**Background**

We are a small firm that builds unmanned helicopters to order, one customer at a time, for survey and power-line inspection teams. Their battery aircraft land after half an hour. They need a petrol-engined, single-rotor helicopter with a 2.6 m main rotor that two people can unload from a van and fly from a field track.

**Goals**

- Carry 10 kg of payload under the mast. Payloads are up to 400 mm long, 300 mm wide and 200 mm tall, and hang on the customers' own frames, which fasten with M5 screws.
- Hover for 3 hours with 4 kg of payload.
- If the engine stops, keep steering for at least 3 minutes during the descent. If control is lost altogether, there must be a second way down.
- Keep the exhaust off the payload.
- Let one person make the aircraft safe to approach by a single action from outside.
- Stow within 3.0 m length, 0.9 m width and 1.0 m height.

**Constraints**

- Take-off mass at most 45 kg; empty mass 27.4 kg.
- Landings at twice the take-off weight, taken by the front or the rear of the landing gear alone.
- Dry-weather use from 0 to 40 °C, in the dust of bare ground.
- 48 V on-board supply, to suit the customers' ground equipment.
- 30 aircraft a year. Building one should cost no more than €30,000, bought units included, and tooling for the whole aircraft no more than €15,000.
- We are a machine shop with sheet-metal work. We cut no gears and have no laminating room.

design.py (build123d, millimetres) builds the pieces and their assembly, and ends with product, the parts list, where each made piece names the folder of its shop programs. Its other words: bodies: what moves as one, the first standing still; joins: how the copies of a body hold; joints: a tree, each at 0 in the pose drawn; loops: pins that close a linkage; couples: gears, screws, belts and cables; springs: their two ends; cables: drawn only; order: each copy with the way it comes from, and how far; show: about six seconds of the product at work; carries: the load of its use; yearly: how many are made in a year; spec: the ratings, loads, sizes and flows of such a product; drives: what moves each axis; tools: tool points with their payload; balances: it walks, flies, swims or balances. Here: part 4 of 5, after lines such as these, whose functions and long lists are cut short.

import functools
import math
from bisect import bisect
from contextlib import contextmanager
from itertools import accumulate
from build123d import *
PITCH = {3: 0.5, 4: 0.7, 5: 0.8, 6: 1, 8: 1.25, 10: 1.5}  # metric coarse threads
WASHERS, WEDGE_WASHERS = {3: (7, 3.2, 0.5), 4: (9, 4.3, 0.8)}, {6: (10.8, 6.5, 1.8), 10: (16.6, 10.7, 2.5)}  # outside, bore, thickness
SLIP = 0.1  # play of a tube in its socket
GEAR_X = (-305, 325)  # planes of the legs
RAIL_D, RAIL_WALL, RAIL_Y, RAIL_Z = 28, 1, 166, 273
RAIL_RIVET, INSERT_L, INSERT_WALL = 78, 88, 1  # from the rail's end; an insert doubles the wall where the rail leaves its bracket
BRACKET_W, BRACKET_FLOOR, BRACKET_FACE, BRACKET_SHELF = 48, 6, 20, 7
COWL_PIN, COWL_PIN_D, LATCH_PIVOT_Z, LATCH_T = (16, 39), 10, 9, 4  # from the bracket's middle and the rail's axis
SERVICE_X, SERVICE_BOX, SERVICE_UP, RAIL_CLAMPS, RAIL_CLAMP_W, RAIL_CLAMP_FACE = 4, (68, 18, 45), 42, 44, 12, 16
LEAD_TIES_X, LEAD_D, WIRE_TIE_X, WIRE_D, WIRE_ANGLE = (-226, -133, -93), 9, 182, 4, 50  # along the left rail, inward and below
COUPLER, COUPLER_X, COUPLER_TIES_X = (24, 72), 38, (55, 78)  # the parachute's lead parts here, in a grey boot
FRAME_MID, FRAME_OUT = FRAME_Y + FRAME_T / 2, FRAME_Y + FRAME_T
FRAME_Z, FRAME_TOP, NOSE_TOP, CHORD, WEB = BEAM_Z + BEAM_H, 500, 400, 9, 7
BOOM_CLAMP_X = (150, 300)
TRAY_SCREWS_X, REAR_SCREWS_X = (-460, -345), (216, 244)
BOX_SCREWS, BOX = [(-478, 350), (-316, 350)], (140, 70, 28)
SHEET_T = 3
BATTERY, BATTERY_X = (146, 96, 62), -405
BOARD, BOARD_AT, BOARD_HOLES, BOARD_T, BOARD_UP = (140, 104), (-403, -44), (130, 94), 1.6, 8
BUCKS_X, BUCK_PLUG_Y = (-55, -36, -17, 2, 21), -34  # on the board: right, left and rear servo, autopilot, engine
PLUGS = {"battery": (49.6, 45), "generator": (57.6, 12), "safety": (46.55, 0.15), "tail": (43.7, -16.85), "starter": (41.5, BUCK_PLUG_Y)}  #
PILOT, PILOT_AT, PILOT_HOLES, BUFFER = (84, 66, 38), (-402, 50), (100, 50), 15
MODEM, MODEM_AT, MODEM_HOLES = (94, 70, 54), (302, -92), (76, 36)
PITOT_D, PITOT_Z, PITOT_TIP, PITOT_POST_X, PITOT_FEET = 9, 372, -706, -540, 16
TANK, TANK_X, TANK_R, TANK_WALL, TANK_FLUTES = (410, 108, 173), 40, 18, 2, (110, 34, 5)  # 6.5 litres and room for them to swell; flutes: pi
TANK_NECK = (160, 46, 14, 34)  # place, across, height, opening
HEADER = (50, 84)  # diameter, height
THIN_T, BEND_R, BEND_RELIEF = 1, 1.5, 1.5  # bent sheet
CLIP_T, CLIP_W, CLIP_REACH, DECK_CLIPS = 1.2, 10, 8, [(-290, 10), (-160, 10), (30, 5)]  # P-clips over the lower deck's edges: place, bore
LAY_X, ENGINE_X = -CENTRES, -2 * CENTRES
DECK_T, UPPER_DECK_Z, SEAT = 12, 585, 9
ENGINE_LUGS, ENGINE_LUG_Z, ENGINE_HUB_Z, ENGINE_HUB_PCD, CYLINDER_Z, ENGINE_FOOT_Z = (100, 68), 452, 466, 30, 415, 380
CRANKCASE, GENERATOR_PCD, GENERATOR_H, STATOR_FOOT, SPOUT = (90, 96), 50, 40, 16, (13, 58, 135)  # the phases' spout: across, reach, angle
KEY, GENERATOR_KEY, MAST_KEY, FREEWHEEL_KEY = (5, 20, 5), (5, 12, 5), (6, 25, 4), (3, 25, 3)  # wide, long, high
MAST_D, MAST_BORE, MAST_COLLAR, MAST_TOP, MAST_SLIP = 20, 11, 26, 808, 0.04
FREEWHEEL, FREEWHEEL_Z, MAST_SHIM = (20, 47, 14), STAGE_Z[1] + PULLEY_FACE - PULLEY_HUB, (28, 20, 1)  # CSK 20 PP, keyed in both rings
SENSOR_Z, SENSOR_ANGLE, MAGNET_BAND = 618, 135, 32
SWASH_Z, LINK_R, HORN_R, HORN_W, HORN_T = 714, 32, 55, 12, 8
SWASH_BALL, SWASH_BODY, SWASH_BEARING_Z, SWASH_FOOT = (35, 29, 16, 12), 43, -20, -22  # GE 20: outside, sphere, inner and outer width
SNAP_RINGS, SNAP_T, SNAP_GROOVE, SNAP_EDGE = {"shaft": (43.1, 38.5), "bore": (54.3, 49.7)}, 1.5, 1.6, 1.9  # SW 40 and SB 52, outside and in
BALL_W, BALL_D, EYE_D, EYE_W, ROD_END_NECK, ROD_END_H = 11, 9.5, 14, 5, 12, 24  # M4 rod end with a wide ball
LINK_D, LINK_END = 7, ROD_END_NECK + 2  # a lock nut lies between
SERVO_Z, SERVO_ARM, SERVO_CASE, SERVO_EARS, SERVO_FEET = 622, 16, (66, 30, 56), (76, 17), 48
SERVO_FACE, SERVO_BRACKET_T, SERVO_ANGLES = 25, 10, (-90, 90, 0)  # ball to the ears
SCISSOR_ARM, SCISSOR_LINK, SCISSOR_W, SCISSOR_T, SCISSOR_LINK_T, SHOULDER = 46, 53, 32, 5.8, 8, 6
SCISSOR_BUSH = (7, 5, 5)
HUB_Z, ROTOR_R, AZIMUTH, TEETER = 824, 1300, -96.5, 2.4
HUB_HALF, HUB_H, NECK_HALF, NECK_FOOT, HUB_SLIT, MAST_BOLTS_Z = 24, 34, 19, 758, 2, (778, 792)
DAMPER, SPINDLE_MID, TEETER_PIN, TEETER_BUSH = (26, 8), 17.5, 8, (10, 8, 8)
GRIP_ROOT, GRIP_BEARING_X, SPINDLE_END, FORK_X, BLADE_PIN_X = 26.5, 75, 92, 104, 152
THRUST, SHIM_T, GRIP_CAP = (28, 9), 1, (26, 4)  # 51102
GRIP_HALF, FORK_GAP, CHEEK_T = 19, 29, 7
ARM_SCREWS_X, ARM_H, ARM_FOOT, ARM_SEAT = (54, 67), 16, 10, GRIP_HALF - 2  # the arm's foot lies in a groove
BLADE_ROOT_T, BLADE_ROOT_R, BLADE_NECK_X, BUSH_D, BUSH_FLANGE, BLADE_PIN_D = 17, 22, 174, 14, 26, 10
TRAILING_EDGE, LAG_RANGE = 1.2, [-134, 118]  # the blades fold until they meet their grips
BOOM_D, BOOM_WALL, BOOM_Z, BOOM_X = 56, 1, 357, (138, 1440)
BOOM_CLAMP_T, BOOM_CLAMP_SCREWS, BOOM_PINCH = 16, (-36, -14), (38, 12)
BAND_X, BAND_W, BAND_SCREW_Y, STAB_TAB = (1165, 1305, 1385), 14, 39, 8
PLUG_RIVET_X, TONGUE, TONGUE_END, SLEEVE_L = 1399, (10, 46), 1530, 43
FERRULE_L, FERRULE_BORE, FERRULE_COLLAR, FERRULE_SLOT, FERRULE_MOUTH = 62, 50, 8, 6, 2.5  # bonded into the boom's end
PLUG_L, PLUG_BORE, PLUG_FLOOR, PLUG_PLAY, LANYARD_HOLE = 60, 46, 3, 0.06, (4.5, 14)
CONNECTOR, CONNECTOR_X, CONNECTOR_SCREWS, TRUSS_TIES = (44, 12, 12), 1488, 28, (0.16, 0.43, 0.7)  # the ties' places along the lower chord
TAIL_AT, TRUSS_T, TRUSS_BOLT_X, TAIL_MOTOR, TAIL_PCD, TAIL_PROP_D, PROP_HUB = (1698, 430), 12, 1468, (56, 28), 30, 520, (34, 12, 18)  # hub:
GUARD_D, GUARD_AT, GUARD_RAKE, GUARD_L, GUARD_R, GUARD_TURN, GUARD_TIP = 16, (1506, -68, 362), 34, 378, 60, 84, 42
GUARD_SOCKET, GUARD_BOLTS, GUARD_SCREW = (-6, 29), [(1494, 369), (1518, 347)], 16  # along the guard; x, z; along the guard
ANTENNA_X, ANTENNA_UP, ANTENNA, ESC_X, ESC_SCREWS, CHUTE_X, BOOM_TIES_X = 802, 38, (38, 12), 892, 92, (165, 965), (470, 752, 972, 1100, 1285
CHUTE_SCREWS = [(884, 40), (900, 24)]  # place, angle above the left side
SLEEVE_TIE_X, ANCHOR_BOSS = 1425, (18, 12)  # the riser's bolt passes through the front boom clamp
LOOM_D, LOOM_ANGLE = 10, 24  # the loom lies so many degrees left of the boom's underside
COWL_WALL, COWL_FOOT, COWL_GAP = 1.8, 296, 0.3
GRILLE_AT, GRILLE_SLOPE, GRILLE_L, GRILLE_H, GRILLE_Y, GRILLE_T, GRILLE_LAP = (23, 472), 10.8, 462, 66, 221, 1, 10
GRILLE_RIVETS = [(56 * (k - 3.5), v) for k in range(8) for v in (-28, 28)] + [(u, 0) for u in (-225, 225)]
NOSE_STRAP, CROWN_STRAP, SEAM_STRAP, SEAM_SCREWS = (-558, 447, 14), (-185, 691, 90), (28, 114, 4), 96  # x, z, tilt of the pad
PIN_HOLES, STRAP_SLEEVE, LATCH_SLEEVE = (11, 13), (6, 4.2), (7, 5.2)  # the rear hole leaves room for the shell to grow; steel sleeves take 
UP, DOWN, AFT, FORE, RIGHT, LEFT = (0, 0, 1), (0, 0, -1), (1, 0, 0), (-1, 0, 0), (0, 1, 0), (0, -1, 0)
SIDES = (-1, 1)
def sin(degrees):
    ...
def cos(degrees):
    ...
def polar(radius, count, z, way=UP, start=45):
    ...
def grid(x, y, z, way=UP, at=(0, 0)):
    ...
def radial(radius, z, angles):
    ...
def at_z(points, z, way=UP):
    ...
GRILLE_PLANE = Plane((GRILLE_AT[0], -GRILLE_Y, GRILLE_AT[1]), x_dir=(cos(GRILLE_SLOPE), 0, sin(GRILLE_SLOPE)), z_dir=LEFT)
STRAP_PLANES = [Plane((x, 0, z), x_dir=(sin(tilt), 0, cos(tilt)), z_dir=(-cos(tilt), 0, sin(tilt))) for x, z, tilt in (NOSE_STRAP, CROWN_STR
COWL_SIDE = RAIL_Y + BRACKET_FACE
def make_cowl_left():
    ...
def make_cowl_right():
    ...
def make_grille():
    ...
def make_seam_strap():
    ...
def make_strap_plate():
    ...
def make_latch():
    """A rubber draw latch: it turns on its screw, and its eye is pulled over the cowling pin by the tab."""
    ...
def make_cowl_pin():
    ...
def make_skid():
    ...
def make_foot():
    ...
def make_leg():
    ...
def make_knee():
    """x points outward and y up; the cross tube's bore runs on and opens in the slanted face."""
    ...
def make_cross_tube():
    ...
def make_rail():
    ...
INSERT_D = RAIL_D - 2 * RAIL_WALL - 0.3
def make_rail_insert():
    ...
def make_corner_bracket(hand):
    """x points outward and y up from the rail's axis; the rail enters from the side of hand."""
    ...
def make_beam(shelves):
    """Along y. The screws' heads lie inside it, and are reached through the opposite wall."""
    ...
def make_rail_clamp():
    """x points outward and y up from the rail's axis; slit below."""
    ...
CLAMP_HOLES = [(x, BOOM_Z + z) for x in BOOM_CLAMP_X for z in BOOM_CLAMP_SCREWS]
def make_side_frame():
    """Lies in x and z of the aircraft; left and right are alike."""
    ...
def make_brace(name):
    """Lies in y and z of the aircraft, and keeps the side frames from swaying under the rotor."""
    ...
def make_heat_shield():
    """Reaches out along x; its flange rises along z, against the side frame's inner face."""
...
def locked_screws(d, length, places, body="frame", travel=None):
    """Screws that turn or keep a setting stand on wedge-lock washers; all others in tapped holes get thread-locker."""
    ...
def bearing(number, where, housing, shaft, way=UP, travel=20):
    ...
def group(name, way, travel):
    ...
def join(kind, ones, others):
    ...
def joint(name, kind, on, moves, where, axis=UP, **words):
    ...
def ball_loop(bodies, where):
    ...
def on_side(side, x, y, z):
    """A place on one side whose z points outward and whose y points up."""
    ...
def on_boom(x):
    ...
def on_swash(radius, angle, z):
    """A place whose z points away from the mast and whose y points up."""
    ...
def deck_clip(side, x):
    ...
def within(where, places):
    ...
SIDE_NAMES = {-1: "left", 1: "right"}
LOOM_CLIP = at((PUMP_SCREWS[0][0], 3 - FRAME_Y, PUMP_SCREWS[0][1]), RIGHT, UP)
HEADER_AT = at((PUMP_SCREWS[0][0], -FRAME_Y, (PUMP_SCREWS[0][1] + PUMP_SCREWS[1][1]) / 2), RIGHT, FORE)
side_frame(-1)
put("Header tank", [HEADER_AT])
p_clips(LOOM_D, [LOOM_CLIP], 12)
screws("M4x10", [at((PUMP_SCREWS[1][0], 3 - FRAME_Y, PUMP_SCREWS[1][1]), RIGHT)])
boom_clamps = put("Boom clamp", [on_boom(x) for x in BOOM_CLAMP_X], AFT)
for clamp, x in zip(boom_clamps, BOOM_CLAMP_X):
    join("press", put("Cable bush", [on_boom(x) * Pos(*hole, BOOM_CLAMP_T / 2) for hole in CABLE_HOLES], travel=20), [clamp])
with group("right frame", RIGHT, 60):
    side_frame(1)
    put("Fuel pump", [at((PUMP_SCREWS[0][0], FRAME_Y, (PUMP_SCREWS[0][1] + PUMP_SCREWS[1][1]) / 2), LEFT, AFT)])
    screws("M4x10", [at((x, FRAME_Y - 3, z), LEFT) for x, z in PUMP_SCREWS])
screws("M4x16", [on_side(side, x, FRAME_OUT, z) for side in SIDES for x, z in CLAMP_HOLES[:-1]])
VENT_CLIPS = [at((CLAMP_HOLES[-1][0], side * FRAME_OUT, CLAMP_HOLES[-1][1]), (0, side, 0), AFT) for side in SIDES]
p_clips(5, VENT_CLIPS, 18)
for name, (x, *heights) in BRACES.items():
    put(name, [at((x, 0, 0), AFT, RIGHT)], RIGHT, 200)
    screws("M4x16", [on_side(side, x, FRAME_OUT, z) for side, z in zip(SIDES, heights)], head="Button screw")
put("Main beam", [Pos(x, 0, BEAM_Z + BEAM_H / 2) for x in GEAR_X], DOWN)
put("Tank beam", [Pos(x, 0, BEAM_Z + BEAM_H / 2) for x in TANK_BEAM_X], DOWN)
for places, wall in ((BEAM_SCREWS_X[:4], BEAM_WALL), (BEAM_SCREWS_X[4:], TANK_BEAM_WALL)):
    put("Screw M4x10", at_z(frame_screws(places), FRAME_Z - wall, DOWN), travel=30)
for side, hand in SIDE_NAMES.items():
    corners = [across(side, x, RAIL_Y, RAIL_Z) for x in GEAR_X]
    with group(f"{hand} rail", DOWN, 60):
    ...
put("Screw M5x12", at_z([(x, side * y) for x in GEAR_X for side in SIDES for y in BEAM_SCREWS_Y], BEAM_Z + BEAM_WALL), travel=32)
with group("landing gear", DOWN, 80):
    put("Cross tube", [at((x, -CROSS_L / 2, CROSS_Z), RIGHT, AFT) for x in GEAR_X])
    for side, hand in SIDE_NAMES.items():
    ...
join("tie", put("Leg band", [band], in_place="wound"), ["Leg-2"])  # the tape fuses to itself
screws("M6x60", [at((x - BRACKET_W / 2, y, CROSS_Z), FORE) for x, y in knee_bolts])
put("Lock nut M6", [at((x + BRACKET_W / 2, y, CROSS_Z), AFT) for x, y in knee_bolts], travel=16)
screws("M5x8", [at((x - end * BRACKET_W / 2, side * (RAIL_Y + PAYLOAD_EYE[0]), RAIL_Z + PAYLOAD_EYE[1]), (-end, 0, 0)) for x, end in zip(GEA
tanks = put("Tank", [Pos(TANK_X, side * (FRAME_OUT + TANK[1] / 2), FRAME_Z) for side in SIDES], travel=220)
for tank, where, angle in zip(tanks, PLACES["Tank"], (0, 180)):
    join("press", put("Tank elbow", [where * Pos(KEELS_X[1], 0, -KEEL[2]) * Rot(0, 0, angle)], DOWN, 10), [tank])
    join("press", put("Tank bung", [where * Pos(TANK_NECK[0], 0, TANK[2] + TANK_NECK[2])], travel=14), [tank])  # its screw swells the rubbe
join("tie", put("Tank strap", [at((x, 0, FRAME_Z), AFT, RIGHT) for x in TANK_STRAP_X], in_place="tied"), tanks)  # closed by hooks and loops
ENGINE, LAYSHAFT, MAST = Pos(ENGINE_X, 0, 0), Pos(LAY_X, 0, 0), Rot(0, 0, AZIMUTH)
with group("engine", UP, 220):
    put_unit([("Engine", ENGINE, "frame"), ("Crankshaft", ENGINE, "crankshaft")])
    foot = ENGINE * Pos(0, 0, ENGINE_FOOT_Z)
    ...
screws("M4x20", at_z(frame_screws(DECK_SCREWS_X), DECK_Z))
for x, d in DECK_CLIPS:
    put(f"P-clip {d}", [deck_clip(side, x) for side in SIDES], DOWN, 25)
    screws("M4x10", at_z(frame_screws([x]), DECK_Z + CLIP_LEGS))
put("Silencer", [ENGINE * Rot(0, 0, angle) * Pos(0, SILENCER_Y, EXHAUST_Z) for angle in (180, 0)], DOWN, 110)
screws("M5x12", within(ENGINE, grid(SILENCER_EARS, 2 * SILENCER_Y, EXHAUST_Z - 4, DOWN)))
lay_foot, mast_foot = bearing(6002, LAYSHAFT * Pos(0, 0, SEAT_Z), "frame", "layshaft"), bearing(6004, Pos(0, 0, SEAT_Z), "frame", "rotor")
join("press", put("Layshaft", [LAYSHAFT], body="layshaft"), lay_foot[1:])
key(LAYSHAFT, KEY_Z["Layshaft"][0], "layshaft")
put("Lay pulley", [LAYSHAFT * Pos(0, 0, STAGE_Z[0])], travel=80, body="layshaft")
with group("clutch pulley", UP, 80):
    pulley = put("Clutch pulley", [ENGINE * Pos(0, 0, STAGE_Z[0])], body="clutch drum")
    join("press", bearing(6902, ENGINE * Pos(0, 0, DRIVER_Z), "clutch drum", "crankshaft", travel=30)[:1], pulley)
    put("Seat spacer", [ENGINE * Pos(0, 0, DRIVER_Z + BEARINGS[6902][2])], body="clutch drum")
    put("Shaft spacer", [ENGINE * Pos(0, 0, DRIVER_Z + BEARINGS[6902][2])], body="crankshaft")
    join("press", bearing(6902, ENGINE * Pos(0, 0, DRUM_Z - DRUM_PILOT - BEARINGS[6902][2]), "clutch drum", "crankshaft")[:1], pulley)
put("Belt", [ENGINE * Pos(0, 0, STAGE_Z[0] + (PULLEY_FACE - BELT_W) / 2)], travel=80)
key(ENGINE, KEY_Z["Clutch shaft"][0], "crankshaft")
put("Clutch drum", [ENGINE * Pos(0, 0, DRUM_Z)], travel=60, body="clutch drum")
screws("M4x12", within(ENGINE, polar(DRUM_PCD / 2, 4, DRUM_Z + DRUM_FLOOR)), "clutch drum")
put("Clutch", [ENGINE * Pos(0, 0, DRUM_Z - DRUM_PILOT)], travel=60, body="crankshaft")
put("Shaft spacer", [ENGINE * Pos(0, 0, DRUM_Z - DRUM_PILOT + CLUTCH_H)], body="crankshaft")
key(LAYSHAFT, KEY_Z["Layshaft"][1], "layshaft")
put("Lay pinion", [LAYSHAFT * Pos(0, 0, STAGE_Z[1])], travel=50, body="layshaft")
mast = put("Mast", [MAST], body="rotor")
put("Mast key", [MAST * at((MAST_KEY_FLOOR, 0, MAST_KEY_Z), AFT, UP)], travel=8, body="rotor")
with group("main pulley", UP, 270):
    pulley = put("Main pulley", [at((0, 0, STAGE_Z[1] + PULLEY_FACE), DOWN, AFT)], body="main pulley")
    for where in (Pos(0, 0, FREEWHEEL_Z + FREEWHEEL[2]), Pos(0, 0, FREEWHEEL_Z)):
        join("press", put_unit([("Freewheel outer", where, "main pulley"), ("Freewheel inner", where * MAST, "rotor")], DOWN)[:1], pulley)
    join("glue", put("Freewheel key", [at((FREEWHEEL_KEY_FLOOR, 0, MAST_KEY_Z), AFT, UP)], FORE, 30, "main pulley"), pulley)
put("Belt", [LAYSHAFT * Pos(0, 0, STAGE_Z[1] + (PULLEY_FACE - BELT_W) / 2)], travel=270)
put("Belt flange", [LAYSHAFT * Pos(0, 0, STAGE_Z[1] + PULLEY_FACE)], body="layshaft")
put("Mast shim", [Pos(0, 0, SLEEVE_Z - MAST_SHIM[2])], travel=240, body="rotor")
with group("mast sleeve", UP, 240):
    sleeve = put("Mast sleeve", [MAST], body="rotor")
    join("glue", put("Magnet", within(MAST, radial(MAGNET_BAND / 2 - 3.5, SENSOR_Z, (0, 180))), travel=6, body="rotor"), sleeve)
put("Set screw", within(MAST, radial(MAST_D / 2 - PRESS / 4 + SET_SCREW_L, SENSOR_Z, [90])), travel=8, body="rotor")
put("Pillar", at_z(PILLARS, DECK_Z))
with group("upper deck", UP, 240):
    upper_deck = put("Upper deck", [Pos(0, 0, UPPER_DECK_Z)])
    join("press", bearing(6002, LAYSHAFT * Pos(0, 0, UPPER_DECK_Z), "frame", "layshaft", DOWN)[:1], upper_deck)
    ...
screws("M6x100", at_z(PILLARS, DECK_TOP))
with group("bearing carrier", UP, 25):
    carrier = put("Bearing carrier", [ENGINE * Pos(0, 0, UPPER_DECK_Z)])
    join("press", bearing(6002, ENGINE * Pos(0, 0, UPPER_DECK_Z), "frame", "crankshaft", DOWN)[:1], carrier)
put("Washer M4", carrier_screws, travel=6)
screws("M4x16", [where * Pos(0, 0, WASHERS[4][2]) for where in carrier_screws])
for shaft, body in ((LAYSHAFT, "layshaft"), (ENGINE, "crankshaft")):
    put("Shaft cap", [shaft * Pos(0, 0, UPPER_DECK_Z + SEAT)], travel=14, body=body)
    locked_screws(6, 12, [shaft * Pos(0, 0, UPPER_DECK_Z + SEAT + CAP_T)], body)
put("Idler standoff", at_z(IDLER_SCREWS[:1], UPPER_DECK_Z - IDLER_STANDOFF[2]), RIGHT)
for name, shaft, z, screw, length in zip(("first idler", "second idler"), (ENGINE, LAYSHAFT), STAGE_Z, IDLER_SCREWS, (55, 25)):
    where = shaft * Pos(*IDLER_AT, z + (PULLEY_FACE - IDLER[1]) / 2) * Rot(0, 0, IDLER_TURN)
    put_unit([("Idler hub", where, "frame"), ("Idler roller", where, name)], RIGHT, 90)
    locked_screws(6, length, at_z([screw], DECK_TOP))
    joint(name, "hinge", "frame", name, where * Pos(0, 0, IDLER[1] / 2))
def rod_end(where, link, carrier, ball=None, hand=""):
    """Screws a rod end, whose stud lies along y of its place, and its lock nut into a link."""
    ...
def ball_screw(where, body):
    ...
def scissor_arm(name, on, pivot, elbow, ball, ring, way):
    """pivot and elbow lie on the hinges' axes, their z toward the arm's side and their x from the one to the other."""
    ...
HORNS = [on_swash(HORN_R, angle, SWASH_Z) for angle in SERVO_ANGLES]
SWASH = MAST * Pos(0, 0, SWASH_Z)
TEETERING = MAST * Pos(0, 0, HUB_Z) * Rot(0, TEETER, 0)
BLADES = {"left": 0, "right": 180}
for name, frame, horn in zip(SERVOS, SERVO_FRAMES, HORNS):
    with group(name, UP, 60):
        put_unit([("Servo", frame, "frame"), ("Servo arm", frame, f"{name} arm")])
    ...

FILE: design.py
with group("swashplate", UP, 130):
    upper_ring = put("Upper swash ring", [SWASH], body="upper swash")
    join("press", put_unit([("Swash race", SWASH, "upper swash"), ("Swash ball", SWASH, "swash ball")], travel=20)[:1], upper_ring)
    for hand, angle in BLADES.items():
        low, link = on_swash(LINK_R, AZIMUTH + angle - 90, SWASH_Z), f"{hand} pitch link"
        high = TEETERING * Rot(0, 0, angle) * at((0, -LINK_R, 0), FORE, RIGHT)
        with group(link, along(low, UP), 10):
            put("Pitch link", [low * at((0, LINK_END, 0), RIGHT)], body=link)
            rod_end(low, link, "upper swash", hand=" LH")
            rod_end(MAST * Rot(0, 0, angle) * at((0, -LINK_R, HUB_Z), FORE, RIGHT), link, f"{hand} grip", high)
        ball_screw(low, "upper swash")
        joint(f"{link} ball", "ball", "upper swash", link, low)
        ball_loop([link, f"{hand} grip"], high)
        ball, link = on_swash(LINK_R, AZIMUTH + angle, SWASH_Z), f"{hand} scissor link"
        with group(link, along(ball, UP), 10):
            put("Scissor link", [ball * Pos(0, SCISSOR_LINK, 0)], body=link)
            rod_end(ball, link, "upper swash")
        ball_screw(ball, "upper swash")
    with group("lower swash", DOWN, 40):
        lower_ring = put("Lower swash ring", [Pos(0, 0, SWASH_Z)], body="lower swash")
        rings = bearing(6808, SWASH * Pos(0, 0, SWASH_BEARING_Z), "lower swash", "upper swash", travel=40)
        put("Bore snap ring", [Pos(0, 0, SWASH_Z + SWASH_TOP)], travel=30, body="lower swash")
    put("Shaft snap ring", [SWASH * Pos(0, 0, SWASH_BEARING_Z - SNAP_T)], DOWN, 10, "upper swash")
    join("glue", rings[1:], upper_ring)
    join("glue", rings[:1], lower_ring)
for horn in HORNS:
    ball_screw(horn, "lower swash")
ball = on_swash(HORN_R, 180, SWASH_Z) * Rot(0, 0, 180)
with group("fixed scissor link", FORE, 20):
    put("Scissor link", [ball * Pos(0, SCISSOR_LINK, 0)], body="fixed scissor link")
    rod_end(ball, "fixed scissor link", "lower swash")
ball_screw(ball, "lower swash")
scissor_arm("fixed scissor", "frame", at((POST_PIVOT[0], 0, POST_PIVOT[1]), RIGHT, AFT), at((-HORN_R, 0, POST_PIVOT[1]), RIGHT, AFT), ball, "lower swash", LEFT)

# ---- Rotor head
put("Boot", [Location()], travel=100, body="rotor")
with group("rotor head", UP, 110):
    hub = put("Hub", [MAST * Pos(0, 0, HUB_Z)], body="rotor")
    spindle = put("Spindle", [TEETERING * Rot(0, 90, 0)], travel=120, body="spindle")
    join("press", put("Teeter pin", [MAST * at((0, 0, HUB_Z), RIGHT)], body="spindle"), spindle)
    join("press", put("Teeter bush", within(MAST, radial(GRIP_HALF - TEETER_BUSH[2], HUB_Z, (90, 270))), travel=12, body="rotor"), hub)
    for hand, angle in BLADES.items():
        grip, body = TEETERING * Rot(0, 0, angle) * Rot(0, 90, 0), f"{hand} grip"
        join("press", put("Damper", [MAST * Rot(0, 0, angle) * at((HUB_HALF - DAMPER[1], 0, HUB_Z), AFT)], travel=80, body="rotor"), hub)
        with group(body, along(grip, UP), 70):
            housing = put("Blade grip", [grip], body=body)
            join("press", bearing(6902, grip * Pos(0, 0, GRIP_ROOT), body, "spindle", DOWN)[:1], housing)
            join("press", bearing(6902, grip * Pos(0, 0, GRIP_BEARING_X), body, "spindle", travel=100)[:1], housing)
        put("Thrust shim", [grip * Pos(0, 0, SPINDLE_END - THRUST[1] - SHIM_T)], travel=95, body=body)
        thrust = grip * Pos(0, 0, SPINDLE_END - THRUST[1])
        put_unit([("Thrust bearing", thrust, body), ("Thrust washer", thrust, "spindle")], travel=95)
        put("Spindle cap", [grip * Pos(0, 0, SPINDLE_END)], travel=85, body="spindle")
        locked_screws(10, 25, [grip * Pos(0, 0, SPINDLE_END + GRIP_CAP[1])], "spindle", 105)
screws("M5x40", [MAST * at((NECK_HALF, 0, z), AFT) for z in MAST_BOLTS_Z], "rotor")
joint("teeter", "hinge", "rotor", "spindle", TEETERING, RIGHT, range=[-4 - TEETER, 4 - TEETER])
for hand, angle in BLADES.items():
    side, blade, body = MAST * Rot(0, 0, angle), TEETERING * Rot(0, 0, angle), f"{hand} grip"
    scissor_arm(f"{hand} scissor", "rotor", side * at((SCISSOR_PIVOT[0], 0, SCISSOR_PIVOT[1]), RIGHT, AFT), side * at((LINK_R, 0, SCISSOR_PIVOT[1]), RIGHT, AFT),
                on_swash(LINK_R, AZIMUTH + angle, SWASH_Z), "upper swash", AFT)
    put("Pitch arm", [blade], LEFT, body=body)
    screws("M4x16", [blade * at((x, -ARM_SEAT - ARM_FOOT, 0), LEFT) for x in ARM_SCREWS_X], body)
    ball_screw(blade * at((0, -LINK_R, 0), FORE, RIGHT), body)
    joint(f"{hand} pitch", "hinge", "spindle", body, blade * Pos(GRIP_BEARING_X, 0, 0), FORE, range=[-20, 20])

# ---- Tail
TRUSS_Y, CHORD_WAY = TONGUE[0] / 2, (LOWER_CHORD[1] - LOWER_CHORD[0]).normalized()
TAIL = at((TAIL_AT[0], TRUSS_Y + TRUSS_T, TAIL_AT[1]), RIGHT, UP)
TRUSS_TIE_AT = [at((p.X, TRUSS_Y, p.Y), (CHORD_WAY.X, 0, CHORD_WAY.Y), RIGHT) * Pos(0, TRUSS_RIM / 2) for p in (LOWER_CHORD[0] + (LOWER_CHORD[1] - LOWER_CHORD[0]) * t for t in TRUSS_TIES)]
with group("tail", AFT, 220):
    boom = put("Boom", [on_boom(BOOM_X[0])])
    put("Parachute", [on_boom(CHUTE_X[0])], DOWN, CHUTE_X[1] - BOOM_X[0] + 10)
    screws("M4x10", [on_boom(0) * radial(BOOM_D / 2, x, [180 - angle])[0] for x, angle in CHUTE_SCREWS], head="Button screw")
    put("Tail controller", [at((ESC_X, 0, BOOM_Z - BOOM_D / 2), DOWN, AFT)])
    screws("M4x12", [at((x, 0, BOOM_Z - BOOM_D / 2 - 3), DOWN) for x, _ in ESC_HOLES])
    for x in BAND_X:
        join("clamp", put("Boom band", [on_boom(x)], travel=BOOM_X[1] - x + 20), boom)
    join("glue", put("Ferrule", [on_boom(BOOM_X[1])], travel=FERRULE_L + 5), boom)
    put("Tail plug", [on_boom(PLUG_X)], travel=PLUG_L + 12)
    put("Plug rivet", within(on_boom(0), radial(BOOM_D / 2, PLUG_RIVET_X, PLUG_RIVETS)), travel=12)
    join("crimp", put("Sleeve", [on_boom(BOOM_X[1] + FERRULE_COLLAR - SLEEVE_L)], travel=140), boom)  # shrunk on with heat
    put("Stabiliser", [Pos(0, 0, BOOM_Z)])
    screws("M4x16", [Pos(BAND_X[0], -BAND_SCREW_Y, BOOM_Z - STAB_TAB / 2)])
    tab = [Pos(x, -BAND_SCREW_Y, BOOM_Z + STAB_TAB / 2) for x in BAND_X[1:]]
    put("Tab sleeve", [where * Pos(0, 0, -STAB_TAB) for where in tab], travel=10)
    put("Washer M4", tab, travel=6)
    screws("M4x25", [where * Pos(0, 0, WASHERS[4][2]) for where in tab])
    put("Tail truss", [at((0, TAIL.position.Y, 0), LEFT, AFT)], DOWN)
    put("Guard socket", [Location()], LEFT)
    for size, places in (("M5x20", TRUSS_BOLTS[:1]), ("M5x30", TRUSS_BOLTS[1:])):
        screws(size, [at((x, TAIL.position.Y, z), RIGHT) for x, z in places])
    put("Tail guard", [GUARD_FRAME], DOWN)
    screws("M4x25", [GUARD_FRAME * at((0, GUARD_SIDE - GUARD_AT[1], -GUARD_SCREW), LEFT)], head="Button screw")
    put_unit([("Tail stator", TAIL, "frame"), ("Tail bell", TAIL, "tail rotor")])
    screws("M4x18", within(TAIL, polar(TAIL_PCD / 2, 4, -TRUSS_T, DOWN)))
    put("Tail propeller", [TAIL * Pos(0, 0, TAIL_MOTOR[1] + PROP_HUB[1]) * Rot(180, 0, 0)], DOWN, body="tail rotor")
    screws("M4x18", within(TAIL, polar(PROP_HUB[2] / 2, 2, TAIL_MOTOR[1] + PROP_HUB[1], start=90)), "tail rotor")
    saddle = put("Antenna saddle", [Pos(ANTENNA_X, 0, BOOM_Z)])
    join("glue", saddle, boom + put("Antenna", [Pos(ANTENNA_X, 0, BOOM_Z + ANTENNA_UP)]))
    join("tie", put("Boom tie", [on_boom(x) * Rot(0, 0, 270 - LOOM_ANGLE) for x in BOOM_TIES_X], in_place="tied"), boom)
    join("tie", put("Sleeve tie", [on_boom(SLEEVE_TIE_X) * Rot(0, 0, 270)], in_place="tied"), ["Sleeve-1"])
    put("Tail connector", [Pos(CONNECTOR_X, TRUSS_Y + TRUSS_T / 2, CONNECTOR_SPOTS[0][1])], DOWN, 20)
    screws("M4x20", [at((x, TRUSS_Y + TRUSS_T / 2, z - CONNECTOR[2]), DOWN) for x, z in CONNECTOR_SPOTS])
    join("tie", put("Truss tie", TRUSS_TIE_AT, in_place="tied"), ["Tail truss-1"])
join("clamp", boom_clamps, boom)
screws("M5x25", [Pos(x, BOOM_PINCH[0], BOOM_Z + BOOM_PINCH[1]) for x in BOOM_CLAMP_X])
screws("M8x90", [at((BOOM_CLAMP_X[0], 0, BOOM_Z + BOOM_CLAMP_SCREWS[0] - 8), DOWN)])  # passes through the eye of the parachute's riser
joint("tail rotor", "hinge", "frame", "tail rotor", TAIL * Pos(0, 0, 10))

# ---- Electrics
with group("nose tray", DOWN, 110):
    tray = put("Nose tray", [Pos(0, 0, FRAME_Z - SHEET_T)])
    put("Pitot post", [at((PITOT_POST_X, 0, FRAME_Z), AFT, RIGHT)], RIGHT)
    screws("M4x10", [at((PITOT_POST_X, side * PITOT_FEET / 2, FRAME_Z - SHEET_T), DOWN) for side in SIDES])
    put("Pitot tube", [at((PITOT_TIP, 0, PITOT_Z), AFT)], DOWN)
    put("Set screw", [Pos(PITOT_POST_X, 0, PITOT_Z + PITOT_D / 2 + SET_SCREW_L)], travel=10)
    battery = put("Battery", [Pos(BATTERY_X, 0, FRAME_Z)])
    join("tie", put("Battery strap", [at((BATTERY_X, 0, FRAME_Z - SHEET_T), AFT, RIGHT)], in_place="threaded"), battery + tray)
screws("M4x10", at_z(frame_screws(TRAY_SCREWS_X), FRAME_Z - SHEET_T, DOWN))
for side, piece in zip(SIDES, ("Engine controller", "Generator controller")):
    put(piece, [on_side(side, BOX_SCREWS[0][0] + BOX_HALF, FRAME_OUT, BOX_SCREWS[0][1])])
    screws("M4x10", [on_side(side, x, FRAME_OUT + 3, z) for x, z in BOX_SCREWS])
SHELF_Z = NOSE_TOP + SHEET_T
with group("nose shelf", UP, 40):
    put("Nose shelf", [Pos(0, 0, NOSE_TOP)])
    put("Buffer", grid(*PILOT_HOLES, SHELF_Z, at=PILOT_AT), travel=12)
    put("Lock nut M4", grid(*PILOT_HOLES, NOSE_TOP, DOWN, PILOT_AT), travel=10)
screws("M4x10", at_z(frame_screws(TRAY_SCREWS_X), SHELF_Z))
put("Autopilot", [Pos(*PILOT_AT, SHELF_Z + BUFFER)])
screws("M4x8", grid(*PILOT_HOLES, SHELF_Z + BUFFER + 3, at=PILOT_AT))
put("Board spacer", grid(*BOARD_HOLES, SHELF_Z, at=BOARD_AT), travel=10)
put("Power board", [Pos(*BOARD_AT, SHELF_Z + BOARD_UP)])
screws("M3x16", grid(*BOARD_HOLES, SHELF_Z + BOARD_UP + BOARD_T, at=BOARD_AT))
with group("rear shelf", UP, 40):
    put("Rear shelf", [Pos(0, 0, FRAME_TOP)])
    put("Modem", [Pos(*MODEM_AT, FRAME_TOP + SHEET_T)])
    screws("M4x8", grid(*MODEM_HOLES, FRAME_TOP, DOWN, MODEM_AT))
screws("M4x10", at_z(frame_screws(REAR_SCREWS_X), FRAME_TOP + SHEET_T))
SERVICE = on_side(-1, SERVICE_X, RAIL_Y + RAIL_CLAMP_FACE, RAIL_Z + SERVICE_UP)
put("Safety plug", [SERVICE])
screws("M4x16", [SERVICE * Pos(side * RAIL_CLAMPS / 2, 0, SERVICE_BOX[1] - 8) for side in SIDES])
ON_RAIL = at((0, -RAIL_Y, RAIL_Z), AFT, (0, cos(WIRE_ANGLE), -sin(WIRE_ANGLE)))
coupler = put("Release coupler", [ON_RAIL * Pos((RAIL_D + COUPLER[0]) / 2, 0, COUPLER_X)], AFT, 20)
for piece, places, held in (("Lead tie", LEAD_TIES_X, []), ("Coupler tie", COUPLER_TIES_X, coupler), ("Wire tie", [WIRE_TIE_X], [])):
    join("tie", put(piece, [ON_RAIL * Pos(0, 0, x) for x in places], in_place="tied"), ["Rail-1", *held])

# ---- Cowling and blades
for side, hand in SIDE_NAMES.items():
    grille = at((GRILLE_AT[0], side * GRILLE_Y, GRILLE_AT[1]), (0, side, 0), GRILLE_PLANE.x_dir)
    with group(f"{hand} cowl", (0, side, 0), 240):
        cowl = put(f"Cowl {hand}", [Location()])
        put("Grille", [grille], travel=10)
        put("Washer M3", [grille * at((u, v, -COWL_WALL - SLIP), DOWN) for u, v in GRILLE_RIVETS], travel=6)
        put("Grille rivet", [grille * Pos(u, v, GRILLE_T) for u, v in GRILLE_RIVETS], travel=10)
        join("glue", put("Bonding nut", [pad.location * Pos(0, side * SEAM_SCREWS / 2) for pad in STRAP_PLANES], DOWN, 10), cowl)
    for x, end in zip(GEAR_X, (1, -1)):
        put("Latch", [at((x, side * (COWL_SIDE + LATCH_T / 2), RAIL_Z + LATCH_PIVOT_Z), (0, -end, 0), (end, 0, 0))], (0, 0, -side * end), 20)
        put("Latch sleeve", [on_side(side, x, COWL_SIDE, RAIL_Z + LATCH_PIVOT_Z)], travel=8)
        screws("M5x10", [on_side(side, x, COWL_SIDE + LATCH_T, RAIL_Z + LATCH_PIVOT_Z)], head="Button screw")
put("Seam strap", [pad.location for pad in STRAP_PLANES], travel=10)
plates = [pad.location * Rot(0, 0, angle) * Pos(0, SEAM_SCREWS / 2, SEAM_STRAP[2]) for pad in STRAP_PLANES for angle in (0, 180)]
put("Strap sleeve", [plate * Pos(0, 0, -SEAM_STRAP[2]) for plate in plates], travel=8)
put("Strap plate", plates, travel=10)
screws("M4x12", [plate * Pos(0, 0, GRILLE_T) for plate in plates], head="Button screw")
for k, (hand, angle) in enumerate(BLADES.items()):
    blade, body = TEETERING * Rot(0, 0, angle), f"{hand} blade"
    pin, cheek = blade * Pos(BLADE_PIN_X, 0, 0), FORK_GAP / 2 + CHEEK_T
    with group(body, along(blade, AFT), 60):
        spar = put("Blade spar", [blade], body=body)
        bushes = put("Blade bush", [pin * at((0, 0, side * BLADE_ROOT_T / 2), (0, 0, side)) for side in SIDES], travel=12, body=body)
        join("press", bushes, spar)
        join("glue", put("Blade", [blade], RIGHT, 60, body), spar)  # toughened epoxy on the anodised spar; the blade is painted as one
    put("Blade pin", [pin * Pos(0, 0, cheek)], travel=PIN_L + 4, body=f"{hand} grip")
    put("Lock nut M10", [pin * at((0, 0, -cheek), DOWN)], travel=14, body=f"{hand} grip")
    joint(f"{hand} lag", "hinge", f"{hand} grip", body, pin, range=LAG_RANGE, holds_by=[bushes[0], f"Blade grip-{k + 1}"])


def copies(piece, part):
    return [STAND * where * part for where in PLACES[piece]]


# ================================================================ The product
COWL_PAINT, OLIVE, TAN, PALE, HARD, STEEL = "#c4bcaa paint", "#a9ad7c anodised aluminium", "#a39468 anodised aluminium", "#adb59a anodised aluminium", "#55564e anodised aluminium", "steel"
TWIN = "petrol motor: flat-twin two-stroke engine, 7 kW at 7200 rpm, fuel-injected, air-cooled"
GENERATOR = "frameless starter-generator 48 V 1.5 kW"
THROTTLE_UNIT = "throttle body 26 mm with servo 24 V 1 N m and injector"
SERVO = "brushless servo 24 V 50 W, 6 N m, steel gears, absolute encoder, CAN, with 16 mm arm"
OUTRUNNER = "brushless outrunner motor 56 x 28, 48 V 1200 W"
ROD_END, SPHERICAL = "rod end M4, male, wide ball, bore 4", "spherical plain bearing GE 20, 20 x 35 x 16, lined"
ROD_END_THREAD = {"male": True, "d": 4, "pitch": PITCH[4], "from": [0, 8, 0], "to": [0, ROD_END_H, 0]}
SPRAGS, TENSIONER = "sprag freewheel CSK 20 PP, 20 x 47 x 14, keyed, 50 N m", "belt tension roller 80 x 22 on sealed ball bearings, eccentric hub, M6"
SWASH_BEARING, THRUST_BEARING = "ball bearing 6808-2RS, 40 x 52 x 7", "axial ball bearing 51102 (15 x 28 x 9)"


def made(folder, material, finish, **words):
    return {"folder": folder, "material": material, "finish": finish, **words}


def bought(name, material, grams, finish=None, threads=(), **words):
    return {"bought": name, "material": material, "grams": grams, "finish": finish or material, **({"threads": threads} if threads else {}), **words}


def thread(d, z0, z1, male=True, where=Location()):
    return {"male": male, "d": d, "pitch": PITCH[d], "from": rounded((where * Pos(0, 0, z0)).position), "to": rounded((where * Pos(0, 0, z1)).position)}


def holes(rows):
    return [thread(d, 0, -depth, False, where) for d, depth, places in rows for where in places]


def pin_thread(hand):
    return holes([(5, 11.5, [at((BRACKET_FACE - 2, COWL_PIN[1], hand * COWL_PIN[0]), AFT)])])


def cable(d, leaves, points, enters, finish="black rubber"):
    """A lead or hose on the frame: the way it leaves its first point, and enters its last."""
    ways = [leaves, *((Vector(b) - Vector(a)).normalized() + (Vector(c) - Vector(b)).normalized() for a, b, c in zip(points, points[1:], points[2:])), enters]
    return {"d": d, "finish": finish, "through": [["frame", standing(Pos(*point)), rounded(Vector(way).normalized())] for point, way in zip(points, ways)]}


def on_board(x, y, rise):
    """A plug of the power board, and a point over it."""
    return [(BOARD_AT[0] + x, BOARD_AT[1] + y, SHELF_Z + BOARD_UP + BOARD_T + z) for z in (0, rise)]


def on_box(side, k):
    """A socket of a controller, and a point before it."""
    return [(BOX_SCREWS[0][0] + BOX_HALF + 24 * k - 36, side * (FRAME_OUT + BOX[2] + out), BOX_SCREWS[0][1] + BOX[1] / 2 - 12) for out in (8, 22)]


def on_pilot(k):
    return [(PILOT_AT[0] + 24 * k - 24, PILOT_AT[1] + PILOT[1] / 2 - 12, SHELF_Z + BUFFER + PILOT[2] + up) for up in (8, 20)]


def under_boom(x, sag=0):
    return x, -(BOOM_D + LOOM_D) / 2 * sin(LOOM_ANGLE), BOOM_Z - (BOOM_D + LOOM_D) / 2 * cos(LOOM_ANGLE) - sag


def through_clamps(side):
    return [(x, CABLE_HOLES[side > 0][0], BOOM_Z + CABLE_HOLES[0][1]) for x in (BOOM_CLAMP_X[0] - 30, BOOM_CLAMP_X[0] + 14, BOOM_CLAMP_X[1] - 14, BOOM_CLAMP_X[1] + 14)]


def on_rail(places, d):
    return [(x, (RAIL_D + d) / 2 * cos(WIRE_ANGLE) - RAIL_Y, RAIL_Z - (RAIL_D + d) / 2 * sin(WIRE_ANGLE)) for x in places]


def in_clip(where, d, out=0, up=0):
    """Through a P-clip, along its y; out and up place a lead in its bundle."""
    return [tuple((where * Pos(-CLIP_REACH - d / 2 - out, way * CLIP_W, CLIP_T + d / 2 - up)).position) for way in (-1, 0, 1)]


def on_deck(side, k, out=0, up=0):
    """Aft through one of the lower deck's clips."""
    x, d = DECK_CLIPS[k]
    return sorted(in_clip(deck_clip(side, x), d, out, up))


def past_belts(side, out, up):
    return [*on_deck(side, 0, out, up), (ENGINE_X + 12, side * (84 + out), FRAME_TOP + DECK_T / 2 + 2 + up), *on_deck(side, 1, out, up)]


def on_bung(side, way):
    """The top of a tank's pick-up (-1) or vent (1)."""
    return TANK_X + TANK_NECK[0] + way * BUNG_STUBS / 2, side * (FRAME_OUT + TANK[1] / 2), FRAME_Z + TANK[2] + TANK_NECK[2] + 16


def on_header(x, end):
    """The tip of a stub on top of the header tank (1) or below it (-1)."""
    return tuple((HEADER_AT * Pos(-x, end * (HEADER[1] / 2 + 10), HEADER[0] / 2 + (2 if end > 0 else 14))).position)

SERVO_END = HORN_R + SERVO_FACE + 32
PLUG_BACK = [(SERVICE_X + x, -RAIL_Y - RAIL_CLAMP_FACE, FRAME_Z - 3) for x in (-3, 10)]
COUPLER_ENDS = on_rail((COUPLER_X, COUPLER_X + COUPLER[1]), COUPLER[0])
ESC_SIDE = [(ESC_X + x, -12, BOOM_Z - BOOM_D / 2 - 6) for x in (-4, 8)]
CONNECTOR_ENDS = [(CONNECTOR_X + x, TRUSS_Y + TRUSS_T / 2, CONNECTOR_SPOTS[0][1] - CONNECTOR[2] / 2) for x in (-CONNECTOR[0] / 2 - 5, CONNECTOR[0] / 2)]
HOSE, CORD = "#c8b020 plastic", "#d8d4c4 fabric"
# 48 V bus on the power board. Battery (12S, its protection trips at 60 A; cable 1) and starter-generator (30 A, and 45 A for the seconds of cranking, on a 40 A fuse; cable 2)
#   both feed it on 4 mm2 cores, and either carries it alone.
#   Starter-generator: three 4 mm2 phases from the generator controller (cable 6), which also gets its enable and CAN 2 (15).
#   Tail motor, 25 A peak: its own 30 A fuse, the safety plug (cable 3), then the loom with CAN 2 to its controller under the boom (4),
#   three 2.5 mm2 phases to the pull-apart connector (5), and on along the truss (16).
# 24 V, 5 A each, from five converters, each behind its own 7 A fuse and diode, so that no fault on one branch takes down another:
#   left, right and rear servo, 2.2 A peak, with their absolute encoders on CAN 1 (cables 7 to 9, four poles);
#   avionics, 0.8 A: autopilot (10, eight poles: supply, CAN 1, CAN 2, engine stop, parachute release), and from it modem (12), rotor sensor (13), GNSS antenna (14);
#   engine, 2.4 A: through the safety plug (3) to the engine controller (11, with CAN 2) and to the starter's enable (15).
# Pulling the safety plug cuts the tail motor from battery and generator, kills ignition, injector, fuel pump and starter, and opens the parachute's release line (3, 22, 23);
#   the servos stay live. In flight the autopilot's stop line shuts down the engine's converter.
# The ground transmitter's switch, locked out in flight, uses the same stop line; once the rotor stands, the autopilot tells the board over CAN 2 to open the plug's circuits and the servos' converters.
# Engine controller: both spark plugs (17, 18), throttle servo, injector and crank sensor (19), fuel pump (20), the header tank's low-level switch (21).
# Leads that pass the engine have glass-silicone sleeves.
# Hoses: pick-ups to the header tank (24, 25), header to pump (26), pump to injector (27), balance pipe between the sumps (28), vents looped up and led overboard (29, 30), pitot line (31).
# The parachute's riser has its eye round the bolt in the front boom clamp (32); a lanyard keeps the tail on the canopy's bag when the plug is blown out (33).
CABLES = [
    cable(LEAD_D, UP, [on_board(*PLUGS["battery"], 0)[0], (-325, -6, 446), (-297, -6, 414), (-296, 0, 368), (BATTERY_X + BATTERY[0] / 2 + 8, 0, FRAME_Z + 36)], FORE, "red rubber"),
    cable(LEAD_D, UP, [*on_board(*PLUGS["generator"], 34), (-344, 10, 484), (-342, 84, 482), (-358, 134, 446), (-380, 140, 396), on_box(1, 2)[0]], LEFT, "red rubber"),
    cable(LEAD_D, UP, [*on_board(*PLUGS["safety"], 44), (-352, -86, 488), (-346, -148, 446), (-326, -160, 376), (-280, -140, 312), (-266, -140, 274), *on_rail([x + way for x in LEAD_TIES_X for way in (-10, 10)], LEAD_D), (-58, -140, 258), (-36, -112, 262), (-5, -114, 284), (1, -152, 294), PLUG_BACK[0]], LEFT),
    cable(LOOM_D, UP, [on_board(*PLUGS["tail"], 0)[0], (-330, -46, 446), (-299, -35, 414), (-298, -34, 360), (-268, -36, 324), (-100, -40, 324), *sorted(in_clip(LOOM_CLIP, LOOM_D)), *through_clamps(-1),
                       under_boom(BOOM_TIES_X[0] - 12), under_boom(BOOM_TIES_X[0] + 12), under_boom(BOOM_TIES_X[1] - 12), under_boom(BOOM_TIES_X[1] + 4), under_boom(815, 12), ESC_SIDE[0]], (1, 0.05, 0.1)),
    cable(LOOM_D, AFT, [ESC_SIDE[1], under_boom(BOOM_TIES_X[2]), under_boom(BOOM_TIES_X[3] - 12), under_boom(BOOM_TIES_X[3]), under_boom(BAND_X[0], 5), under_boom(BOOM_TIES_X[4] - 12), under_boom(BOOM_TIES_X[4]), under_boom(BAND_X[1] + 10, 5), under_boom(BAND_X[2], 5),
                        (SLEEVE_TIE_X, 0, BOOM_Z - (BOOM_D + LOOM_D) / 2 - 1), CONNECTOR_ENDS[0]], (1, 0.45, 0.55)),
    cable(LOOM_D, RIGHT, [on_box(1, 3)[0], (-330, 132, 371), (-300, 102, 370), (-287, 64, 372), (ENGINE_X + SPOUT[1] * cos(SPOUT[2]), SPOUT[1] * sin(SPOUT[2]), ENGINE_FOOT_Z - SPOUT[0] / 2 - 1)], (1, -1, 0)),
    cable(5, UP, [*on_board(BUCKS_X[1], BUCK_PLUG_Y, 30), (-400, -84, 504), *past_belts(-1, 0, 2.4), (-110, -100, 548), (-70, -SERVO_END, 614), (-SERVO_CASE[0] / 2, -SERVO_END, SERVO_Z)], AFT),
    cable(5, UP, [*on_board(BUCKS_X[0], BUCK_PLUG_Y, 30), (-430, -30, 512), (-350, 62, 522), *past_belts(1, 0, 2.4), (-118, 108, 512), (-94, 126, 548), (-78, 122, 604), (-SERVO_CASE[0] / 2, SERVO_END, SERVO_Z)], AFT),
    cable(5, UP, [*on_board(BUCKS_X[2], BUCK_PLUG_Y, 30), (-386, -78, 496), *past_belts(-1, 0, -2.4), (-52, -88, 508), *on_deck(-1, 2), (96, -84, 556), (SERVO_END, -70, 614), (SERVO_END, -SERVO_CASE[0] / 2, SERVO_Z)], RIGHT),
    cable(6, UP, [*on_board(BUCKS_X[3], BUCK_PLUG_Y, 30), (-401, -46, 484), (-402, 42, 502), on_pilot(1)[0]], DOWN),
    cable(5, UP, [*on_board(BUCKS_X[4], BUCK_PLUG_Y, 20), (-396, -104, 452), (-424, -124, 420), (-433, -122, 386), on_box(-1, 0)[0]], RIGHT),
    cable(3, UP, [*on_pilot(2), (-346, 72, 510), *past_belts(1, -1.8, -2), (-52, 88, 508), *on_deck(1, 2), (200, 40, 534), (MODEM_AT[0] - 20, -16, 532),
                  (MODEM_AT[0] - 16, MODEM_AT[1] + MODEM[1] / 2 + 12, FRAME_TOP + SHEET_T + MODEM[2] / 2)], LEFT),
    cable(3, UP, [*on_pilot(2), (-346, 78, 510), *past_belts(1, 1.8, -2), (-124, 112, 508), (-106, 130, 548), (-98, 114, 602), (-70, 70, 618), (52 * cos(SENSOR_ANGLE), 52 * sin(SENSOR_ANGLE), SENSOR_Z)], (1, -1, 0)),
    cable(3, UP, [*on_pilot(0), (-414, 44, 478), (-346, 46, 468), (-314, 44, 420), (-308, 40, 345), (-276, 36, 314), (-100, 34, 314), (40, 42, 312), *through_clamps(1), (420, 24, 334), (620, 30, 350), (BOOM_TIES_X[1] - 40, 24, 378),
                  (ANTENNA_X - 50, 6, BOOM_Z + BOOM_D / 2 + 8), (ANTENNA_X - ANTENNA[0] / 2, 0, BOOM_Z + ANTENNA_UP + 5)], AFT),
    cable(4, UP, [*on_board(*PLUGS["starter"], 24), (-372, -44, 478), (-364, 50, 504), (-380, 112, 486), (-404, 126, 420), (-409, 120, 384), on_box(1, 1)[0]], LEFT),
    cable(LOOM_D, (1, 0.3, 0), [CONNECTOR_ENDS[1], (TONGUE_END + 8, TAIL.position.Y + LOOM_D / 2, CONNECTOR_SPOTS[0][1] - 4), *(tuple((where * Pos(TRUSS_T + LOOM_D / 2, 0, 0)).position) for where in TRUSS_TIE_AT), (TAIL_AT[0] - 12, TAIL.position.Y + LOOM_D / 2, TAIL_AT[1] - 26)], (0.5, 0, 0.85)),
    cable(5, LEFT, [on_box(-1, 3)[0], (-344, -126, 384), (-312, -140, 400), (-288, -170, 412), (ENGINE_X - 11, -172, CYLINDER_Z)], AFT),
    cable(5, LEFT, [on_box(-1, 2)[0], (-380, -126, 396), (-362, -124, 432), (-326, -92, 470), (-334, -30, 494), (-330, 40, 502), (-326, 100, 490), (-304, 164, 440), (ENGINE_X - 11, 172, CYLINDER_Z)], AFT),
    cable(5, LEFT, [on_box(-1, 1)[0], (-400, -126, 362), (-372, -126, 338), (-316, -100, 322), (-274, -62, 336), (-240, -36, 334), (-200, -16, 328), (ENGINE_X + CRANKCASE[0] / 2 + 25, 0, 345), (ENGINE_X + CRANKCASE[0] / 2 + 25, 0, CYLINDER_Z - 46)], UP),
    cable(3, LEFT, [*on_box(-1, 1), (-384, -134, 334), (-314, -104, 315), (-268, -60, 329), (-230, -44, 334), (-190, -16, 314), (-40, 20, 316), (0, 39, 334), (0, 39, 357)], UP),
    cable(3, LEFT, [*on_box(-1, 1), (-388, -138, 330), (-314, -108, 312), (-264, -62, 327), (-228, -48, 334), (-186, -24, 314), (-40, -19, 316), on_header(-10, -1)], UP),
    cable(WIRE_D, RIGHT, [PLUG_BACK[1], (14, -146, 292), (4, -136, 272), (-24, -144, 258), (-46, -154, 256), (-58, -160, 247), (-46, -164, 237), (-26, -152, 246), (0, -148, 251), COUPLER_ENDS[0]], AFT),
    cable(WIRE_D, AFT, [COUPLER_ENDS[1], *on_rail([WIRE_TIE_X], WIRE_D), (226, -132, 266), (258, -90, 284), (256, -36, 294), (214, -16, 306), (160, -14, 306), (124, -14, 316), (120, -12, 342), (CHUTE_X[0], -12, BOOM_Z - 8)], AFT),
    *(cable(5, UP, [on_bung(side, -1), (182, side * 100, 526), (166, side * 40, 518), (140, side * 18, 490), (60, side * 14 - 8, 486), (x + 12, side * 6 - 26, 478), on_header(x, 1)], DOWN, HOSE) for side, x in ((-1, 12), (1, -12))),
    cable(5, DOWN, [on_header(10, -1), (15, 0, 322), (22, 28, 326), (24, 39, 355)], UP, HOSE),
    cable(5, UP, [(24, 39, 435), (16, 32, 468), (-20, 20, 484), (-110, 10, 484), (-146, 4, 456), (ENGINE_X + CRANKCASE[0] / 2 + 20, 0, CYLINDER_Z + 26)], FORE, HOSE),
    cable(8, RIGHT, [tuple((where * Pos(0, 20, -9)).position) for where in PLACES["Tank elbow"]], RIGHT, HOSE),
    *(cable(5, UP, [on_bung(side, 1), (218, side * 126, 546), (240, side * 138, 556), (254, side * 142, 520), (258, side * 130, 440), *sorted(in_clip(clip, 5), key=lambda p: -p[2]), (CLAMP_HOLES[-1][0] - 10, side * 70, 250)], DOWN, HOSE)
      for side, clip in zip(SIDES, VENT_CLIPS)),
    cable(4, AFT, [(PITOT_POST_X + 22, 0, PITOT_Z), (-498, 12, 392), (-490, 36, 428), (PILOT_AT[0] - PILOT[0] / 2, PILOT_AT[1], 440)], AFT, "clear"),
    cable(6, FORE, [(CHUTE_X[0], 7, BOOM_Z + 8), (BOOM_CLAMP_X[0], 7.5, BOOM_Z + 8), (BOOM_CLAMP_X[0] - 7.5, 0, BOOM_Z + 8), (BOOM_CLAMP_X[0], -7.5, BOOM_Z + 8), (CHUTE_X[0], -7, BOOM_Z + 8)], AFT, CORD),
    cable(3, AFT, [(x, LANYARD_HOLE[1], BOOM_Z) for x in (CHUTE_X[1], PLUG_X)], AFT, CORD),
]


if __name__ == "__main__":
    assembly = Compound(children=[
        *copies("Cowl left", make_cowl_left()),  # Cowl left
        *copies("Cowl right", make_cowl_right()),  # Cowl right
        *copies("Grille", make_grille()),  # Grille
        *copies("Seam strap", make_seam_strap()),  # Seam strap
        *copies("Strap plate", make_strap_plate()),  # Strap plate
        *copies("Latch", make_latch()),  # Latch
        *copies("Cowl pin", make_cowl_pin()),  # Cowl pin
        *copies("Skid", make_skid()),  # Skid
        *copies("Foot", make_foot()),  # Foot
        *copies("Leg", make_leg()),  # Leg
        *copies("Knee", make_knee()),  # Knee
        *copies("Cross tube", make_cross_tube()),  # Cross tube
        *copies("Rail", make_rail()),  # Rail
        *copies("Rail insert", make_rail_insert()),  # Rail insert
        *copies("Corner bracket A", make_corner_bracket(1)),  # Corner bracket A
        *copies("Corner bracket B", make_corner_bracket(-1)),  # Corner bracket B
        *copies("Main beam", make_beam(True)),  # Main beam
        *copies("Tank beam", make_beam(False)),  # Tank beam
        *copies("Rail clamp", make_rail_clamp()),  # Rail clamp
        *copies("Side frame", make_side_frame()),  # Side frame
        *copies("Front brace", make_brace("Front brace")),  # Front brace
        *copies("Rear brace", make_brace("Rear brace")),  # Rear brace
        *copies("Nose tray", make_nose_tray()),  # Nose tray
        *copies("Nose shelf", make_nose_shelf()),  # Nose shelf
        *copies("Rear shelf", make_rear_shelf()),  # Rear shelf
        *copies("Pitot post", make_pitot_post()),  # Pitot post
        *copies("Tank", make_tank()),  # Tank
        *copies("Lower deck", make_lower_deck()),  # Lower deck
        *copies("Upper deck", make_upper_deck()),  # Upper deck
        *copies("Pillar", make_pillar()),  # Pillar
        *copies("Engine standoff", make_engine_standoff()),  # Engine standoff
        *copies("Bearing carrier", make_bearing_carrier()),  # Bearing carrier
        *copies("Lay pulley", make_lay_pulley()),  # Lay pulley
        *copies("Main pulley", make_main_pulley()),  # Main pulley
        *copies("Lay pinion", make_lay_pinion()),  # Lay pinion
        *copies("Clutch pulley", make_clutch_pulley()),  # Clutch pulley
        *copies("Belt flange", make_belt_flange()),  # Belt flange
        *copies("Clutch drum", make_clutch_drum()),  # Clutch drum
        *copies("Shaft spacer", make_ring(*SHAFT_SPACER)),  # Shaft spacer
        *copies("Shaft cap", make_ring(*SHAFT_CAP)),  # Shaft cap
        *copies("Layshaft", make_layshaft()),  # Layshaft
        *copies("Clutch shaft", make_clutch_shaft()),  # Clutch shaft
        *copies("Mast", make_mast()),  # Mast
        *copies("Mast sleeve", make_mast_sleeve()),  # Mast sleeve
        *copies("Mast tower", make_mast_tower()),  # Mast tower
        *copies("Fan", make_fan()),  # Fan
        *copies("Shroud", make_shroud()),  # Shroud
        *copies("Baffle", make_baffle()),  # Baffle
        *copies("Servo bracket", make_servo_bracket()),  # Servo bracket
        *copies("Scissor post", make_scissor_post()),  # Scissor post
        *copies("Upper swash ring", make_upper_swash_ring()),  # Upper swash ring
        *copies("Lower swash ring", make_lower_swash_ring()),  # Lower swash ring
        *copies("Servo link", make_link(SERVO_LINK_L)),  # Servo link
        *copies("Pitch link", make_pitch_link()),  # Pitch link
        *copies("Scissor arm", make_scissor_arm()),  # Scissor arm
        *copies("Scissor link", make_scissor_link()),  # Scissor link
        *copies("Hub", make_hub()),  # Hub
        *copies("Spindle", make_spindle()),  # Spindle
        *copies("Damper", make_damper()),  # Damper
        *copies("Blade grip", make_blade_grip()),  # Blade grip
        *copies("Spindle cap", make_ring(*SPINDLE_CAP)),  # Spindle cap
        *copies("Pitch arm", make_pitch_arm()),  # Pitch arm
        *copies("Blade", make_blade()),  # Blade
        *copies("Blade spar", make_blade_spar()),  # Blade spar
        *copies("Blade bush", make_blade_bush()),  # Blade bush
        *copies("Boom", make_boom()),  # Boom
        *copies("Ferrule", make_ferrule()),  # Ferrule
        *copies("Boom clamp", make_boom_clamp()),  # Boom clamp
        *copies("Boom band", make_boom_band()),  # Boom band
        *copies("Stabiliser", make_stabiliser()),  # Stabiliser
        *copies("Tail plug", make_tail_plug()),  # Tail plug
        *copies("Tail truss", make_tail_truss()),  # Tail truss
        *copies("Guard socket", make_guard_socket()),  # Guard socket
        *copies("Tail guard", make_tail_guard()),  # Tail guard
        *copies("Antenna saddle", make_antenna_saddle()),  # Antenna saddle
        *copies("Seat spacer", make_ring(*SEAT_SPACER)),  # Seat spacer
        *copies("Heat shield", make_heat_shield()),  # Heat shield
        *copies("Idler standoff", make_ring(*IDLER_STANDOFF)),  # Idler standoff
        *copies("Teeter pin", make_teeter_pin()),  # Teeter pin
        *copies("Power board", make_power_board()),  # Power board
        *copies("Set screw", make_set_screw()),  # Set screw
        *copies("Lock nut M4", make_nut(4, 7, 5, 1.5)),  # Lock nut M4
        *copies("Lock nut M6", make_nut(6, 10, 7, 2)),  # Lock nut M6
        *copies("Thin nut M4", make_nut(4, 7, 2)),  # Thin nut M4
        *copies("Lock nut M10", make_nut(10, 16, 11.4, 3)),  # Lock nut M10
        *copies("Washer M3", make_ring(*WASHERS[3])),  # Washer M3
        *copies("Washer M4", make_ring(*WASHERS[4])),  # Washer M4
        *copies("Magnet", make_pin(6, 3)),  # Magnet
        *copies("Bearing 6004 outer", make_bearing(6004, True)),  # Bearing 6004 outer
        *copies("Bearing 6004 inner", make_bearing(6004, False)),  # Bearing 6004 inner
        *copies("Bearing 6002 outer", make_bearing(6002, True)),  # Bearing 6002 outer
        *copies("Bearing 6002 inner", make_bearing(6002, False)),  # Bearing 6002 inner
        *copies("Bearing 6902 outer", make_bearing(6902, True)),  # Bearing 6902 outer
        *copies("Bearing 6902 inner", make_bearing(6902, False)),  # Bearing 6902 inner
        *copies("Bearing 6808 outer", make_bearing(6808, True)),  # Bearing 6808 outer
        *copies("Bearing 6808 inner", make_bearing(6808, False)),  # Bearing 6808 inner
        *copies("Thrust bearing", make_thrust_washer(True)),  # Thrust bearing
        *copies("Thrust washer", make_thrust_washer(False)),  # Thrust washer
        *copies("Thrust shim", make_ring(*THRUST_SHIM)),  # Thrust shim
        *copies("Swash race", make_swash_race()),  # Swash race
        *copies("Swash ball", make_ball(*SWASH_BALL[1:3], MAST_D)),  # Swash ball
        *copies("Shaft snap ring", make_snap_ring("shaft")),  # Shaft snap ring
        *copies("Bore snap ring", make_snap_ring("bore")),  # Bore snap ring
        *copies("Rod end", make_rod_end()),  # Rod end
        *copies("Rod end ball", make_ball(BALL_D, BALL_W, 4.05, 6)),  # Rod end ball
        *copies("Rod end LH", make_rod_end()),  # Rod end LH
        *copies("Rod end ball LH", make_ball(BALL_D, BALL_W, 4.05, 6)),  # Rod end ball LH
        *copies("Thin nut M4 LH", make_nut(4, 7, 2)),  # Thin nut M4 LH
        *copies("Freewheel outer", make_freewheel(True)),  # Freewheel outer
        *copies("Freewheel inner", make_freewheel(False)),  # Freewheel inner
        *copies("Idler hub", make_idler_hub()),  # Idler hub
        *copies("Idler roller", make_idler_roller()),  # Idler roller
        *copies("Mast shim", make_ring(*MAST_SHIM)),  # Mast shim
        *copies("Teeter bush", make_ring(*TEETER_BUSH)),  # Teeter bush
        *copies("Scissor bush", make_ring(*SCISSOR_BUSH)),  # Scissor bush
        *copies("Mast key", make_key(*MAST_KEY)),  # Mast key
        *copies("Freewheel key", make_key(*FREEWHEEL_KEY)),  # Freewheel key
        *copies("Generator key", make_key(*GENERATOR_KEY)),  # Generator key
        *copies("Wedge washer M6", make_ring(*WEDGE_WASHERS[6])),  # Wedge washer M6
        *copies("Wedge washer M10", make_ring(*WEDGE_WASHERS[10])),  # Wedge washer M10

        *copies("Latch sleeve", make_ring(*LATCH_SLEEVE, LATCH_T)),  # Latch sleeve
        *copies("Strap sleeve", make_ring(*STRAP_SLEEVE, SEAM_STRAP[2])),  # Strap sleeve
        *copies("Tab sleeve", make_ring(*STRAP_SLEEVE, STAB_TAB)),  # Tab sleeve
        *copies("Cable bush", make_cable_bush()),  # Cable bush
        *copies("P-clip 5", make_p_clip(5)),  # P-clip 5
        *copies("P-clip 10", make_p_clip(10)),  # P-clip 10
        *copies("Key", make_key(*KEY)),  # Key
        *copies("Shoulder screw", make_shoulder_screw()),  # Shoulder screw
        *copies("Foot rivet", make_rivet(4.3)),  # Foot rivet
        *copies("Plug rivet", make_rivet((BOOM_D - PLUG_BORE) / 2 + 0.2)),  # Plug rivet
        *copies("Grille rivet", make_rivet(GRILLE_T + COWL_WALL + SLIP + WASHERS[3][2])),  # Grille rivet
        *copies("Baffle rivet", make_rivet(2 * THIN_T)),  # Baffle rivet
        *copies("Rail rivet", make_rivet((RAIL_D - INSERT_D) / 2 + INSERT_WALL + 0.25)),  # Rail rivet
        *copies("Bonding nut", make_bonding_nut()),  # Bonding nut
        *copies("Buffer", make_buffer()),  # Buffer
        *copies("Board spacer", make_ring(6, 3.2, BOARD_UP)),  # Board spacer
        *copies("Blade pin", make_blade_pin()),  # Blade pin
        *copies("Belt", make_belt()),  # Belt
        *copies("Boot", make_boot()),  # Boot
        *copies("Engine", make_engine()),  # Engine
        *copies("Crankshaft", make_crankshaft()),  # Crankshaft
        *copies("Generator stator", make_generator_stator()),  # Generator stator
        *copies("Generator rotor", make_generator_rotor()),  # Generator rotor
        *copies("Silencer", make_silencer()),  # Silencer
        *copies("Throttle body", make_throttle_body()),  # Throttle body
        *copies("Throttle valve", make_throttle_valve()),  # Throttle valve
        *copies("Air filter", make_air_filter()),  # Air filter
